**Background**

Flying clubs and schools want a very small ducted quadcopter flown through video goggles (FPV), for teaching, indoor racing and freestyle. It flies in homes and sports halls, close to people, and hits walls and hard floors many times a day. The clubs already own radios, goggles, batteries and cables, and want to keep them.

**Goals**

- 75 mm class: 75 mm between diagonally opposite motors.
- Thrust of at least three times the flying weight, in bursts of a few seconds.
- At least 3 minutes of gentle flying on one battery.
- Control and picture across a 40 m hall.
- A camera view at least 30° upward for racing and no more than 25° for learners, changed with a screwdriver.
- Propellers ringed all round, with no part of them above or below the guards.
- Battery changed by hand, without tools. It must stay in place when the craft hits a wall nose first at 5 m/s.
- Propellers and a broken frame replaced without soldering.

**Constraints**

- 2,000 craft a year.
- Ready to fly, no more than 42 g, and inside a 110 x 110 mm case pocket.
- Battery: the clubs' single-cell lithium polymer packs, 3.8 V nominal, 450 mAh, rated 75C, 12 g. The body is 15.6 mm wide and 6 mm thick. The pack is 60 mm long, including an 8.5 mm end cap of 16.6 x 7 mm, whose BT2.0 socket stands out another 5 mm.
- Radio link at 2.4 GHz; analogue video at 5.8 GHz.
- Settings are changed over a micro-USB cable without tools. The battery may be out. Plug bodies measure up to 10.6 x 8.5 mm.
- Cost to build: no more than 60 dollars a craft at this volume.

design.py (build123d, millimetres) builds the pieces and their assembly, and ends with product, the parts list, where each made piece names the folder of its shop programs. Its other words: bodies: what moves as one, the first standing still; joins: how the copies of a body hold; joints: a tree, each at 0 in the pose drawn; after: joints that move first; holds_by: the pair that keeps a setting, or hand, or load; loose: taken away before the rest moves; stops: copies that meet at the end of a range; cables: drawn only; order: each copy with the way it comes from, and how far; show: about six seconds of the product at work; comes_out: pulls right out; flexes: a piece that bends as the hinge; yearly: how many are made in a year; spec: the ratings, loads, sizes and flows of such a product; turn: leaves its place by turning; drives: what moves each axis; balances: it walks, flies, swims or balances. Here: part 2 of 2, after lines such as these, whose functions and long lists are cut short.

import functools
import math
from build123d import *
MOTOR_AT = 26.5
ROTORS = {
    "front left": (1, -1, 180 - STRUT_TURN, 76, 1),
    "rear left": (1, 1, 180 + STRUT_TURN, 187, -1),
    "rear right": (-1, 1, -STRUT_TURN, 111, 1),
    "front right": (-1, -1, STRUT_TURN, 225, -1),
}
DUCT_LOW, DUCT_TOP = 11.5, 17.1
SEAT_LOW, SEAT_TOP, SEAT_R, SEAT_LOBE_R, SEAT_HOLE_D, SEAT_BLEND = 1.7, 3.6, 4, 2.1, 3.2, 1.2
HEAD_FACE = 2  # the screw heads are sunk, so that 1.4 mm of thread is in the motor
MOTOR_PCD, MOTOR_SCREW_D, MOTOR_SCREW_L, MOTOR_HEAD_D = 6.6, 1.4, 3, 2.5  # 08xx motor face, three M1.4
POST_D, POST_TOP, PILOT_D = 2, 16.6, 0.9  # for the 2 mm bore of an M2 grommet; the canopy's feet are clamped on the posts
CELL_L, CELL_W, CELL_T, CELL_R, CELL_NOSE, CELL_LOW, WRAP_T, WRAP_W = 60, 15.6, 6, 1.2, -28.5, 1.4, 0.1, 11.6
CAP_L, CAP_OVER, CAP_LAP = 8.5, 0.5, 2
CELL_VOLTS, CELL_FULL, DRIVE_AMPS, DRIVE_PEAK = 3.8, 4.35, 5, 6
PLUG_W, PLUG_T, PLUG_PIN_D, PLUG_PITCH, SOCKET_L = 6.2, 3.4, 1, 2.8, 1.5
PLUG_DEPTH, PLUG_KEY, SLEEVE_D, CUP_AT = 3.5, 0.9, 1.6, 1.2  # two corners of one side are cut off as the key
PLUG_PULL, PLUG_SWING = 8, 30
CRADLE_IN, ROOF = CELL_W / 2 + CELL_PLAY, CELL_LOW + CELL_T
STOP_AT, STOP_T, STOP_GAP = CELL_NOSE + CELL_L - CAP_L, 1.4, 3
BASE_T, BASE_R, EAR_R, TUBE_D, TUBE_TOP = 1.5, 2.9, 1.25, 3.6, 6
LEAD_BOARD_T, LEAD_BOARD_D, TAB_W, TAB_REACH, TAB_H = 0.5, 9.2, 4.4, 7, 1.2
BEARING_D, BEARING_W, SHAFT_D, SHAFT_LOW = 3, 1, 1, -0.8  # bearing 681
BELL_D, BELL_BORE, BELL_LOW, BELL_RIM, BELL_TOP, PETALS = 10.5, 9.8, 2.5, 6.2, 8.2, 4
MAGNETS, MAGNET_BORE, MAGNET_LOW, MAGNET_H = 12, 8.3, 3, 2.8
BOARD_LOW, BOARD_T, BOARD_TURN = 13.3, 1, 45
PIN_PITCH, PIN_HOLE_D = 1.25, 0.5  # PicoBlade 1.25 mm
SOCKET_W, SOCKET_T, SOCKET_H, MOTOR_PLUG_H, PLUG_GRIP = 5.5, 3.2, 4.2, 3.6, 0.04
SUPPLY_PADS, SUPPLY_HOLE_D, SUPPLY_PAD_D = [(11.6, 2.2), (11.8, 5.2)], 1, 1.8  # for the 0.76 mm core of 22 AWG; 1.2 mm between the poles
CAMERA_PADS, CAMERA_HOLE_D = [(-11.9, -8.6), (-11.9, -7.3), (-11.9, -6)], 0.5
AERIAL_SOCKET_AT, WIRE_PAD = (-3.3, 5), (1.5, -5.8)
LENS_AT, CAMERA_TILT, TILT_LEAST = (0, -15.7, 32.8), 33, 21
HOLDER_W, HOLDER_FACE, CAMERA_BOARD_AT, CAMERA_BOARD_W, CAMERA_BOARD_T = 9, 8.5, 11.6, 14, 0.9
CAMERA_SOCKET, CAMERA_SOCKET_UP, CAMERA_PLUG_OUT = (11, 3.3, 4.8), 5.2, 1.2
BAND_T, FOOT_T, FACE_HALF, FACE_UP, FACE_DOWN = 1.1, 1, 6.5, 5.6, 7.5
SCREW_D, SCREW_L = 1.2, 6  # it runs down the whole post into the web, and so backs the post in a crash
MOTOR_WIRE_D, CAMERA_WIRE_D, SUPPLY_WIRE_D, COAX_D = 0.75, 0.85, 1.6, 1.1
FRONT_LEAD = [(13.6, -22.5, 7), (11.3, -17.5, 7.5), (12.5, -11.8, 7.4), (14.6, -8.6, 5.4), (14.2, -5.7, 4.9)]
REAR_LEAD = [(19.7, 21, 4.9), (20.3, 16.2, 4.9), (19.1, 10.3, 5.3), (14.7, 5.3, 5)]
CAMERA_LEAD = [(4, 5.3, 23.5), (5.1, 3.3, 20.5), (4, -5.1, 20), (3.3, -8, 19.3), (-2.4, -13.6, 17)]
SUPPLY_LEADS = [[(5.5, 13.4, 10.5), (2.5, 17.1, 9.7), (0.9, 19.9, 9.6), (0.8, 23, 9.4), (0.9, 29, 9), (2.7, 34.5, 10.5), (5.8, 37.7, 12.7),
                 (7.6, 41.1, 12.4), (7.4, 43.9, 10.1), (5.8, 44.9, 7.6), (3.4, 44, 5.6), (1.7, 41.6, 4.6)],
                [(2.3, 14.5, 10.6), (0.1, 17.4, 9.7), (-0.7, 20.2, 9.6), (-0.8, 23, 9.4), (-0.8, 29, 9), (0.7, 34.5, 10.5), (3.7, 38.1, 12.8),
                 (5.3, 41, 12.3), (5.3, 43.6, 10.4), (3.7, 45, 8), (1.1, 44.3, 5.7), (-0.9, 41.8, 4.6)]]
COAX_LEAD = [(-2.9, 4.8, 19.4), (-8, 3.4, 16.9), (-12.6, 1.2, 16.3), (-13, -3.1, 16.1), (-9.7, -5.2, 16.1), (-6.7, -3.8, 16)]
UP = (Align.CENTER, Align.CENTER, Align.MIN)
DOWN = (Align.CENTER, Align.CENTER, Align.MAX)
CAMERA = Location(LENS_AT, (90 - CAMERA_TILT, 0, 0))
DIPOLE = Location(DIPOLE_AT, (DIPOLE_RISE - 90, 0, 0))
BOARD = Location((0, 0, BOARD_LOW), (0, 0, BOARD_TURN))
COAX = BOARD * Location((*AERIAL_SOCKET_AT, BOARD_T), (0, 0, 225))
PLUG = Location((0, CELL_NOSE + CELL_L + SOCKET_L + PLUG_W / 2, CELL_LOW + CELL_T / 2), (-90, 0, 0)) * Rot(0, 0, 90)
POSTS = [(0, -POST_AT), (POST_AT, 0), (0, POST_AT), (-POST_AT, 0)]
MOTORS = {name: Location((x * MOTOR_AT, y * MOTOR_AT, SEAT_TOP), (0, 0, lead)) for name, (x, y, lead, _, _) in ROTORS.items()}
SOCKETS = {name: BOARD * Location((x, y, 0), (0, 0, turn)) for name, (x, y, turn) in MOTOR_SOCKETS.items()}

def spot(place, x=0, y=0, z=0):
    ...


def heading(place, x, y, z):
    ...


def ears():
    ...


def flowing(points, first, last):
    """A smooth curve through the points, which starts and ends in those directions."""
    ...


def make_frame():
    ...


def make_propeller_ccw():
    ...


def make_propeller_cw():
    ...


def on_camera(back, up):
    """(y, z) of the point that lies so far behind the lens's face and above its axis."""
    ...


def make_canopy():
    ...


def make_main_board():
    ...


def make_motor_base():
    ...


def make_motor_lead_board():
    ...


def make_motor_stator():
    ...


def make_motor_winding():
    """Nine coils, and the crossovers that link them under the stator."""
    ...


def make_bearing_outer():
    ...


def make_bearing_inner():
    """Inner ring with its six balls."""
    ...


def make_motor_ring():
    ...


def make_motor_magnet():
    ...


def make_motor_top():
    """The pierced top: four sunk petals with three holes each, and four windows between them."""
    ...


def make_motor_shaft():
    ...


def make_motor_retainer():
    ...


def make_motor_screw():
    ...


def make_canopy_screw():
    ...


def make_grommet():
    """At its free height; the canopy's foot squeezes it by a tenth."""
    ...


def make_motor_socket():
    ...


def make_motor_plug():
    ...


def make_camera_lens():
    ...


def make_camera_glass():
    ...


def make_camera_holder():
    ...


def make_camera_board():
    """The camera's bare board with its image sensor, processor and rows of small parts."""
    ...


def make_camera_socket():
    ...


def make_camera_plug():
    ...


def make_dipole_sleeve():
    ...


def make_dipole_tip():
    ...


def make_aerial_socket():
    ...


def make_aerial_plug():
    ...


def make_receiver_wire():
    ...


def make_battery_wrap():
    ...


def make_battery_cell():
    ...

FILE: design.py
def make_battery_cap():
    with BuildPart() as cap:
        with Locations((0, CELL_NOSE + CELL_L - CAP_L / 2, CELL_T / 2)):
            Box(CELL_W + 2 * CAP_OVER, CAP_L, CELL_T + 2 * CAP_OVER)
            chamfer(cap.edges().group_by(Axis.Y)[-1], 0.4)
            with Locations((0, -CAP_OVER, 0)):
                Box(CELL_W, CAP_L, CELL_T, mode=Mode.SUBTRACT)
            Box(PLUG_W - 1, CAP_L, PLUG_T - 1, mode=Mode.SUBTRACT)
    return cap.part


def poles():
    return GridLocations(0, PLUG_PITCH, 1, 2)


def keyed(thick, wide, key):
    """The BT2.0's section: the two corners of its upper side are cut off, so that it mates one way only."""
    with BuildSketch() as section:
        Rectangle(thick, wide)
        chamfer(section.vertices().group_by(Axis.X)[0], key)
    return section.sketch


def make_battery_socket():
    with BuildPart() as socket:  # BT2.0
        extrude(Plane.XY.offset(-PLUG_W / 2) * keyed(PLUG_T - 1 + PLUG_GRIP, PLUG_W - 1 + PLUG_GRIP, PLUG_KEY), PLUG_DEPTH)
        chamfer(socket.edges().group_by(Axis.Z)[-1], 0.2)
        with Locations((0, 0, -PLUG_W / 2)):
            Box(PLUG_T, PLUG_W, SOCKET_L, align=DOWN)
            with poles():
                Cylinder(SLEEVE_D / 2, 2 * PLUG_DEPTH, mode=Mode.SUBTRACT)
    return socket.part


def make_battery_terminal():
    """A sleeve in the socket, on a tab that comes out of the cell."""
    with BuildPart() as terminal:
        with Locations((0, 0, -PLUG_W / 2 - SOCKET_L)):
            Cylinder(SLEEVE_D / 2, SOCKET_L + PLUG_DEPTH, align=UP)
            Box(0.2, SLEEVE_D, CAP_L - CAP_LAP, align=DOWN)
        with Locations((0, 0, -PLUG_W / 2)):
            Cylinder(PLUG_PIN_D / 2, PLUG_DEPTH, align=UP, mode=Mode.SUBTRACT)
    return terminal.part


def make_plug_pin():
    """A pin with the cup in which its wire is soldered."""
    with BuildPart() as pin:
        with Locations((0, 0, 0.5 - PLUG_W / 2)):
            Cylinder(PLUG_PIN_D / 2, PLUG_W / 2 - 0.5 + CUP_AT, align=UP)
        with Locations((0, 0, CUP_AT)):
            Cylinder(SUPPLY_WIRE_D / 2, PLUG_W / 2 - CUP_AT, align=UP)
    return pin.part


def make_battery_plug():
    pin = make_plug_pin()
    with BuildPart() as plug:  # BT2.0
        extrude(keyed(PLUG_T, PLUG_W, PLUG_KEY + 0.3), PLUG_W / 2, both=True)
        extrude(Plane.XY.offset(-PLUG_W / 2) * keyed(PLUG_T - 1, PLUG_W - 1, PLUG_KEY), PLUG_DEPTH, mode=Mode.SUBTRACT)
        with poles():
            add(pin, mode=Mode.SUBTRACT)
    return plug.part


if __name__ == "__main__":
    motors = list(MOTORS.values())
    hubs = {name: Location((x * MOTOR_AT, y * MOTOR_AT, SEAT_TOP + BELL_TOP), (0, 0, blade - 90)) for name, (x, y, _, blade, _) in ROTORS.items()}
    base, lead_board, stator, winding = make_motor_base(), make_motor_lead_board(), make_motor_stator(), make_motor_winding()
    outer, inner, ring, magnet = make_bearing_outer(), make_bearing_inner(), make_motor_ring(), make_motor_magnet()
    top, shaft, retainer, motor_screw = make_motor_top(), make_motor_shaft(), make_motor_retainer(), make_motor_screw()
    ccw, cw, grommet, canopy_screw = make_propeller_ccw(), make_propeller_cw(), make_grommet(), make_canopy_screw()
    socket, plug, terminal, pin = make_motor_socket(), make_motor_plug(), make_battery_terminal(), make_plug_pin()
    bearings = [place * Pos(0, 0, z) for place in motors for z in (0, TUBE_TOP - BEARING_W)]
    cell = Pos(0, 0, CELL_LOW)
    assembly = Compound(children=[
        Location() * make_frame(),  # Frame-1
        Location() * make_canopy(),  # Canopy-1
        BOARD * make_main_board(),  # Main board-1
        *[hubs[name] * ccw for name in ("front left", "rear right")],  # Propeller CCW
        *[hubs[name] * cw for name in ("rear left", "front right")],  # Propeller CW
        *[place * base for place in motors],  # Motor base
        *[place * lead_board for place in motors],  # Motor lead board
        *[place * stator for place in motors],  # Motor stator
        *[place * winding for place in motors],  # Motor winding
        *[place * outer for place in bearings],  # Motor bearing outer ring
        *[place * inner for place in bearings],  # Motor bearing inner ring
        *[place * ring for place in motors],  # Motor rotor ring
        *[place * Rot(0, 0, 360 * k / MAGNETS) * magnet for place in motors for k in range(MAGNETS)],  # Motor magnet
        *[place * top for place in motors],  # Motor top
        *[place * shaft for place in motors],  # Motor shaft
        *[place * retainer for place in motors],  # Motor retainer
        *[place * ear * Location((0, 0, HEAD_FACE - SEAT_TOP), (180, 0, 0)) * motor_screw for place in motors for ear in ears()],  # Motor screw
        *[place * socket for place in SOCKETS.values()],  # Motor socket
        *[place * plug for place in SOCKETS.values()],  # Motor plug
        *[Pos(x, y, BOARD_LOW) * grommet for x, y in POSTS],  # Grommet
        *[Pos(x, y, POST_TOP + FOOT_T) * canopy_screw for x, y in POSTS],  # Canopy screw
        CAMERA * make_camera_lens(),  # Camera lens-1
        CAMERA * make_camera_glass(),  # Camera glass-1
        CAMERA * make_camera_holder(),  # Camera holder-1
        CAMERA * make_camera_board(),  # Camera board-1
        CAMERA * make_camera_socket(),  # Camera socket-1
        CAMERA * make_camera_plug(),  # Camera plug-1
        DIPOLE * make_dipole_sleeve(),  # Dipole sleeve-1
        DIPOLE * make_dipole_tip(),  # Dipole tip-1
        BOARD * Pos(*AERIAL_SOCKET_AT, BOARD_T) * make_aerial_socket(),  # Aerial socket-1
        COAX * make_aerial_plug(),  # Aerial plug-1
        BOARD * Pos(*WIRE_PAD) * make_receiver_wire(),  # Receiver wire-1
        cell * make_battery_cell(),  # Battery cell-1
        cell * make_battery_wrap(),  # Battery wrap-1
        cell * make_battery_cap(),  # Battery cap-1
        PLUG * make_battery_socket(),  # Battery socket-1
        *[PLUG * pole * terminal for pole in poles()],  # Battery terminal
        PLUG * make_battery_plug(),  # Battery plug-1
        *[PLUG * pole * pin for pole in poles()],  # Plug pin
    ])


# ---------------------------------------------------------------- leads

def cable(d, finish, points, ways, bodies=None):
    return {"d": d, "finish": finish, "through": [[body, [round(v, 2) for v in p], [round(v, 3) for v in Vector(w).normalized()]]
                                                  for body, p, w in zip(bodies or ["frame"] * len(points), points, ways)]}


def lead(d, finishes, points, ways, rows, half_turns, steps=12, first="frame"):
    """Three wires that leave a row of terminals, twist along a curve and end in another row."""
    curve = flowing(points, *ways)

    def carried(across, share):
        way = curve % share
        return (across - way * across.dot(way)).normalized()

    fine = 8 * steps
    frames = [carried(rows[0], 0)]
    for k in range(1, fine + 1):
        frames.append(carried(frames[-1], k / fine))
    last = carried(rows[1], 1)
    twist = math.atan2(frames[-1].cross(last).dot(curve % 1), frames[-1].dot(last)) + math.pi * half_turns
    strands = []
    for side, finish in zip((-1, 0, 1), finishes):
        line = []
        for k, frame in enumerate(frames):
            share = k / fine
            turn, laid = twist * (1 - math.cos(math.pi * share)) / 2, math.sin(math.pi / 2 * min(3 * share, 3 - 3 * share, 1)) ** 2
            across = frame * math.cos(turn) + (curve % share).cross(frame) * math.sin(turn)
            pitch = rows[share > 0.5].length * (1 - laid) + 0.55 * d * laid
            line.append(curve @ share + across * side * pitch + (curve % share).cross(across) * d * laid * (-0.32 if side else 0.64))
        picks = range(0, fine + 1, 8)
        strands.append(cable(d, finish, [line[k] for k in picks], [line[min(k + 1, fine)] - line[max(k - 1, 0)] for k in picks], [first] + ["frame"] * steps))
    return strands


def motor_lead(name):
    x, y, *_ = ROTORS[name]
    motor, socket = MOTORS[name], SOCKETS[name]
    end = spot(socket, 0, 0, -1.4 - MOTOR_PLUG_H)
    between = [(x * a, b, c) for a, b, c in (FRONT_LEAD if y < 0 else REAR_LEAD)]
    return lead(MOTOR_WIRE_D, ["black rubber"] * 3, [spot(motor, TAB_REACH, 0, BASE_T + TAB_H / 2), *between, end], [heading(motor, 1, 0 if y < 0 else 1.3 * x, 0.1), (0, 0, 1)],
                [heading(motor, 0, 1, 0) * PIN_PITCH, heading(socket, 1, 0, 0) * PIN_PITCH], 4 if y < 0 else 3, steps=16)


def camera_lead():
    start = spot(CAMERA, 2 * PIN_PITCH, CAMERA_SOCKET_UP, -CAMERA_BOARD_AT - CAMERA_BOARD_T - CAMERA_SOCKET[2] - CAMERA_PLUG_OUT)
    pads = [spot(BOARD, *pad, BOARD_T) for pad in CAMERA_PADS]
    return lead(CAMERA_WIRE_D, ["#d01810 rubber", "black rubber", "#d8b848 rubber"], [start, *CAMERA_LEAD, pads[1]], [heading(CAMERA, 0, 0, -1), (0, 0.2, -1)],
                [Vector(PIN_PITCH, 0, 0), pads[2] - pads[1]], 4, steps=18, first="camera")


def along(d, finish, curve, steps, last="frame"):
    shares = [n / steps for n in range(steps + 1)]
    return cable(d, finish, [curve @ share for share in shares], [curve % share for share in shares], ["frame"] * (steps - 3) + [last] * 4)


def supply_leads():
    """White and blue, each with its tinned end through the board and a bead of solder on it."""
    out = []
    for pad, between, pole, finish in zip(SUPPLY_PADS, SUPPLY_LEADS, (1, -1), ("white rubber", "#2060c0 rubber")):
        start, end = spot(BOARD, *pad), PLUG.position + Vector(pole * PLUG_PITCH, PLUG_W, 0) / 2
        out.append(along(SUPPLY_WIRE_D, finish, flowing([start, *between, end], (-0.3, 0.7, -1), (0, -1, 0)), 16, "plug"))
        out.append(cable(SUPPLY_HOLE_D, "tin", [start, spot(BOARD, *pad, BOARD_T)], [(0, 0, 1)] * 2))
        out.append(cable(SUPPLY_WIRE_D, "tin", [spot(BOARD, *pad, BOARD_T), spot(BOARD, *pad, BOARD_T + 0.5)], [(0, 0, 1)] * 2))
    return out


def coaxial_lead():
    return along(COAX_D, "black rubber", flowing([spot(DIPOLE), *COAX_LEAD, spot(COAX, 2.5, 0, 1.5)], heading(DIPOLE, 0, 0, -1), heading(COAX, -1, 0, 0)), 12)


def copies(name, *numbers):
    return [f"{name}-{n}" for n in numbers]


def stator_of(n):
    return [f"Motor {part}-{n}" for part in ("base", "lead board", "stator", "winding")] + copies("Motor bearing outer ring", 2 * n - 1, 2 * n)


def rotor_of(n):
    return ([f"Motor {part}-{n}" for part in ("shaft", "top", "rotor ring", "retainer")] + copies("Motor bearing inner ring", 2 * n - 1, 2 * n)
            + copies("Motor magnet", *range(MAGNETS * (n - 1) + 1, MAGNETS * n + 1)))


FOUR = (1, 2, 3, 4)
PROPELLERS = ["Propeller CCW-1", "Propeller CW-1", "Propeller CCW-2", "Propeller CW-2"]
CAMERA_PARTS = [f"Camera {part}-1" for part in ("lens", "glass", "holder", "board", "socket")]
BATTERY_PARTS = [f"Battery {part}-1" for part in ("cell", "wrap", "cap", "socket")] + copies("Battery terminal", 1, 2)
PLUG_PARTS = ["Battery plug-1", *copies("Plug pin", 1, 2)]
MOTOR = "brushless outrunner motor 0802 25000 KV, 3.8 V 5 A, two ball bearings"
CAM = "analogue FPV camera 1200 TVL, 5 V 0.5 W"
CELL = "LiPo battery 1S 3.8 V 450 mAh 75C with keyed BT2.0 socket"
PIGTAIL = "keyed BT2.0 plug 9 A on a 22 AWG lead of 55 mm"
AERIAL = "video dipole 5.8 GHz with U.FL plug on 35 mm of coaxial lead"
GOLD, PURPLE, SMOKE = "#d9a520 anodised aluminium", "#6a55d0 plastic", "#76777d plastic"
RPM_LOADED, TORQUE_PER_AMP = 48000, 0.00038

product = {
    "name": "Ducted 75 mm FPV whoop quadcopter",
    "yearly": 2000,
    "pieces": {
        "Frame": {"folder": "frame", "material": "PP", "finish": PURPLE},
        "Canopy": {"folder": "canopy", "material": "TPU", "finish": "#4a2fd8 plastic"},
        "Main board": {"folder": "main_board", "material": "FR4", "finish": "black plastic"},
        "Propeller CCW": {"folder": "propeller_ccw", "material": "PA6", "finish": SMOKE},
        "Propeller CW": {"folder": "propeller_cw", "material": "PA6", "finish": SMOKE},
        "Motor base": {"bought": MOTOR, "material": "aluminium", "finish": GOLD, "grams": 0.19,
                       "threads": [{"male": False, "d": MOTOR_SCREW_D, "pitch": 0.3, "from": [*ear.position], "to": [*spot(ear, z=BASE_T)]} for ear in ears()]},
        "Motor lead board": {"bought": MOTOR, "material": "FR4", "finish": "black plastic", "grams": 0.08},
        "Motor stator": {"bought": MOTOR, "material": "steel", "finish": "blackened steel", "grams": 0.29},
        "Motor winding": {"bought": MOTOR, "material": "copper", "finish": "copper", "grams": 0.3},
        "Motor bearing outer ring": {"bought": MOTOR, "material": "steel", "finish": "steel", "grams": 0.02},
        "Motor bearing inner ring": {"bought": MOTOR, "material": "steel", "finish": "steel", "grams": 0.013},
        "Motor rotor ring": {"bought": MOTOR, "material": "steel", "finish": "black paint", "grams": 0.32},
        "Motor magnet": {"bought": MOTOR, "material": "NdFeB", "finish": "steel", "grams": 0.03},
        "Motor top": {"bought": MOTOR, "material": "aluminium", "finish": GOLD, "grams": 0.19},
        "Motor shaft": {"bought": MOTOR, "material": "stainless steel", "finish": "steel", "grams": 0.09},
        "Motor retainer": {"bought": MOTOR, "material": "brass", "finish": "brass", "grams": 0.013},
        "Motor screw": {"bought": "pan head screw M1.4x3, cross recess, with locking patch", "material": "steel", "finish": "blackened steel", "grams": 0.05,
                        "threads": [{"male": True, "d": MOTOR_SCREW_D, "pitch": 0.3, "from": [0, 0, 0], "to": [0, 0, -MOTOR_SCREW_L]}]},
        "Canopy screw": {"bought": "flanged self-tapping screw 1.2x6, cross recess", "material": "steel", "finish": "blackened steel", "grams": 0.09,
                         "threads": [{"male": True, "d": SCREW_D, "pitch": -0.4, "from": [0, 0, 0], "to": [0, 0, -SCREW_L]}]},
        "Grommet": {"bought": "silicone damping grommet M2, bore 2, for a 3 mm hole, 30 Shore A", "material": "silicone", "finish": "#b4b0cc rubber", "grams": 0.05},
        "Motor socket": {"bought": "three-pin keyed socket 1.25 mm, upright", "material": "PA6", "finish": "#eee8dc plastic", "grams": 0.08},
        "Motor plug": {"bought": "three-pin keyed plug 1.25 mm on the motor's lead", "material": "PA6", "finish": "white plastic", "grams": 0.2},
        "Camera lens": {"bought": CAM, "material": "PC", "finish": "black plastic", "grams": 0.6},
        "Camera glass": {"bought": CAM, "material": "glass", "finish": "#1c2c28 plastic", "grams": 0.15},
        "Camera holder": {"bought": CAM, "material": "PC", "finish": "black plastic", "grams": 0.2},
        "Camera board": {"bought": CAM, "material": "FR4", "finish": "#2c2622 plastic", "grams": 0.6},
        "Camera socket": {"bought": CAM, "material": "PA6", "finish": "#34383f plastic", "grams": 0.15},
        "Camera plug": {"bought": "keyed plug 1.25 mm on a three-wire camera lead", "material": "PA6", "finish": "white plastic", "grams": 0.3},
        "Dipole sleeve": {"bought": AERIAL, "material": "brass", "finish": "black plastic", "grams": 0.5},
        "Dipole tip": {"bought": AERIAL, "material": "copper", "finish": "#d4d6d8 plastic", "grams": 0.02},
        "Aerial plug": {"bought": "U.FL plug on the dipole's coaxial lead", "material": "brass", "finish": "brass", "grams": 0.05},
        "Aerial socket": {"bought": "U.FL socket", "material": "brass", "finish": "brass", "grams": 0.02},
        "Receiver wire": {"bought": "2.4 GHz aerial of enamelled copper wire 0.4", "material": "copper", "finish": "#a01828 paint", "grams": 0.03},
        "Battery cell": {"bought": CELL, "material": "aluminium", "finish": "aluminium", "grams": 11.3},
        "Battery wrap": {"bought": CELL, "material": "PET", "finish": "black plastic", "grams": 0.15},
        "Battery cap": {"bought": CELL, "material": "ABS", "finish": "#303234 plastic", "grams": 0.3},
        "Battery socket": {"bought": CELL, "material": "PA6", "finish": "white plastic", "grams": 0.1},
        "Battery terminal": {"bought": CELL, "material": "brass", "finish": "brass", "grams": 0.08},
        "Battery plug": {"bought": PIGTAIL, "material": "PA6", "finish": "white plastic", "grams": 0.8},
        "Plug pin": {"bought": PIGTAIL, "material": "brass", "finish": "brass", "grams": 0.05},
    },
    "bodies": {"frame": ["Frame-1"], **{f"{name} rotor": [*rotor_of(n), PROPELLERS[n - 1]] for n, name in zip(FOUR, ROTORS)}, "camera": [*CAMERA_PARTS, "Camera plug-1"],
               "battery": BATTERY_PARTS, "plug": PLUG_PARTS},
    "joins": [
        *[[PROPELLERS[n - 1], f"Motor shaft-{n}", "press"] for n in FOUR],
        *[[f"Motor socket-{n}", "Main board-1", "solder"] for n in FOUR],
        ["Aerial socket-1", "Main board-1", "solder"], ["Receiver wire-1", "Main board-1", "solder"],
        ["Camera lens-1", "Canopy-1", "press"], ["Dipole sleeve-1", "Canopy-1", "press"],
        ["Battery wrap-1", "Battery cell-1", "glue"], ["Battery cap-1", "Battery cell-1", "glue"],
        *[[f"Motor plug-{n}", f"Motor socket-{n}", "press"] for n in FOUR],
        ["Aerial plug-1", "Aerial socket-1", "press"], ["Camera plug-1", "Camera socket-1", "press"],
    ],
    "joints": [
        *[{"name": f"{name} rotor", "type": "hinge", "on": "frame", "moves": f"{name} rotor", "at": [*place.position], "axis": [0, 0, 1]} for name, place in MOTORS.items()],
        # The whole arch bends, with the dipole on it, and the tail's two holes give two settings
        {"name": "camera tilt", "type": "hinge", "on": "frame", "moves": "camera", "at": [0, *on_camera(HOLDER_FACE, -FACE_DOWN)], "axis": [1, 0, 0],
         "range": [0, CAMERA_TILT - TILT_LEAST], "flexes": "Canopy-1", "holds_by": ["Canopy screw-3", "Canopy-1"]},
        # The plug is pulled first, and then swings up on its lead, out of the cell's way
        {"name": "plug", "type": "turn-slide", "on": "frame", "moves": "plug", "at": [0, STOP_AT, (ROOF + DUCT_LOW) / 2], "axis": [0, 1, 0], "about": [1, 0, 0],
         "range": {"slide": [0, PLUG_PULL], "turn": [0, PLUG_SWING]}, "loose": True, "after": {"plug.slide": PLUG_PULL}},
        {"name": "battery", "type": "slide", "on": "frame", "moves": "battery", "at": [0, 0, CELL_LOW + CELL_T / 2], "axis": [0, 1, 0], "range": [0, CELL_L],
         "after": {"plug.slide": PLUG_PULL, "plug.turn": PLUG_SWING}, "comes_out": True, "holds_by": ["Frame-1", "Battery wrap-1"]},
    ],
    "stops": [{"joint": "battery", "at": 0, "between": ["Battery cap-1", "Frame-1"]}],
    "drives": [{"joint": f"{name} rotor", "by": [f"Motor stator-{n}", f"Motor rotor ring-{n}"], "rated": DRIVE_AMPS * TORQUE_PER_AMP, "peak": DRIVE_PEAK * TORQUE_PER_AMP, "speed": 6 * RPM_LOADED}
               for n, name in zip(FOUR, ROTORS)],
    "balances": True,
    # Rails. Cell: 3.8 V (4.35 V full), through the keyed BT2.0 plug (9 A continuous) and the white and blue 22 AWG leads to J5; 20 A in bursts.
    #   5 V, 0.9 A: step-up U7 with the 4.7 uH coil L1, from the cell through the 3 A fuse F1, or USB through D2. It feeds the camera, the video power stage U5 and U8.
    #   3.3 V, 0.2 A: regulator U8. It feeds the flight controller U1, gyro U2, overlay U3, video transmitter U4 and receiver U6.
    # Motors 1 to 4 (front left, rear left, rear right, front right): controllers U10 to U40, six MOSFETs each, 5 A and 6 A for 3 s,
    #   through sockets J1 to J4 and three twisted black wires. They run from the cell only, through the 20 A fuse F2. Back-EMF stands for an encoder, the bridge for a brake.
    #   Each controller gets its firmware through its own pair of C2 pads, before the board is varnished.
    #   A motor hovers on about 1 A, its plug's rating, and at 2 A the plug carries twice that; at full throttle the plugs run over their ratings for seconds, as on all such craft.
    # Protection. As on all such craft the cell has no cut-off, which would drop it out of the air. The fuse F2 is there for a shorted drive.
    #   A drive that sees no back-EMF for 0.5 s cuts its motor until the craft is armed again.
    #   U1 allows 3 s above the throttle that gives about 2 A a motor, and then holds the motors to that for 10 s.
    #   The TVS array U9 at the USB socket J8 guards both data lines against static discharge.
    # Sensors. Gyro U2 on SPI 1; cell voltage through R3 and R4; camera on J6 by the red (5 V), black (ground) and yellow (video) lead.
    # Aerials. Video: U4, an 18 dB pad, U5 with its detector read by U1, low-pass Z1, U.FL socket J7, coaxial lead, dipole. Radio: U6, ceramic filter Z2, the red wire on J9.
    # Stop. The radio's arming switch, or a lost link, cuts all four drives in U1; pulling the plug cuts the supply.
    "cables": [*[strand for name in ROTORS for strand in motor_lead(name)], *camera_lead(), *supply_leads(), coaxial_lead()],

    "order": [
        {"put": ["Frame-1"]},
        *[step for n in FOUR for step in ({"put": stator_of(n) + rotor_of(n), "from": [0, 0, 1], "travel": 20},
                                          {"put": copies("Motor screw", 3 * n - 2, 3 * n - 1, 3 * n), "from": [0, 0, -1], "travel": 6})],
        {"group": "board", "steps": [
            {"put": ["Main board-1"]},
            {"put": ["Aerial socket-1"], "from": [0, 0, 1], "travel": 5},
            {"put": copies("Motor socket", *FOUR), "from": [0, 0, -1], "travel": 5},
            {"put": ["Receiver wire-1"], "from": [0, 0, 1], "travel": 6},
            {"put": copies("Grommet", *FOUR), "from": [0, 0, 1], "travel": 6}]},
        # The supply leads go down behind the board, and are pressed up between the frame's fingers
        {"put": ["@board"], "from": [0, 0, 1], "travel": 15},
        {"put": copies("Motor plug", *FOUR), "from": [0, 0, -1], "travel": 15},
        # The aerial's plug is fed through the canopy's socket and pressed on from above; the canopy waits beside it, and the dipole hangs outside on its lead
        {"put": ["Aerial plug-1"], "from": [0, 0, 1], "travel": 4},
        {"group": "canopy", "steps": [
            {"put": ["Canopy-1"]},
            {"put": CAMERA_PARTS, "path": [[*heading(CAMERA, 0, 0, -1) * (HOLDER_FACE + 0.5)], [0, 0, -22]]},
            {"put": ["Camera plug-1"], "path": [[*heading(CAMERA, 0, 0, -1) * 4], [20, 0, 0]]}]},
        {"put": ["@canopy"], "from": [0, 0, 1], "travel": 6},
        {"put": copies("Canopy screw", *FOUR), "from": [0, 0, 1], "travel": SCREW_L + 0.5},
        {"put": ["Dipole sleeve-1", "Dipole tip-1"], "from": [*heading(DIPOLE, 0, 0, 1)], "travel": 14},
        {"put": PROPELLERS, "from": [0, 0, 1], "travel": 10},
        {"put": BATTERY_PARTS, "from": [0, 1, 0], "travel": 80},
        {"put": PLUG_PARTS, "from": [0, 1, 0], "travel": PLUG_PULL},
    ],
    "show": [
        {"move": {f"{name} rotor": 360 * sense for name, (*_, sense) in ROTORS.items()}, "seconds": 1.5},
        {"move": {f"{name} rotor": 2520 * sense for name, (*_, sense) in ROTORS.items()}, "seconds": 3, "steady": True},
        {"move": {f"{name} rotor": 3780 * sense + 180 for name, (*_, sense) in ROTORS.items()}, "seconds": 1.75, "steady": True},
    ],
    "spec": {"grams": 37, "size": [98, 98, None], "volts": CELL_VOLTS},
}
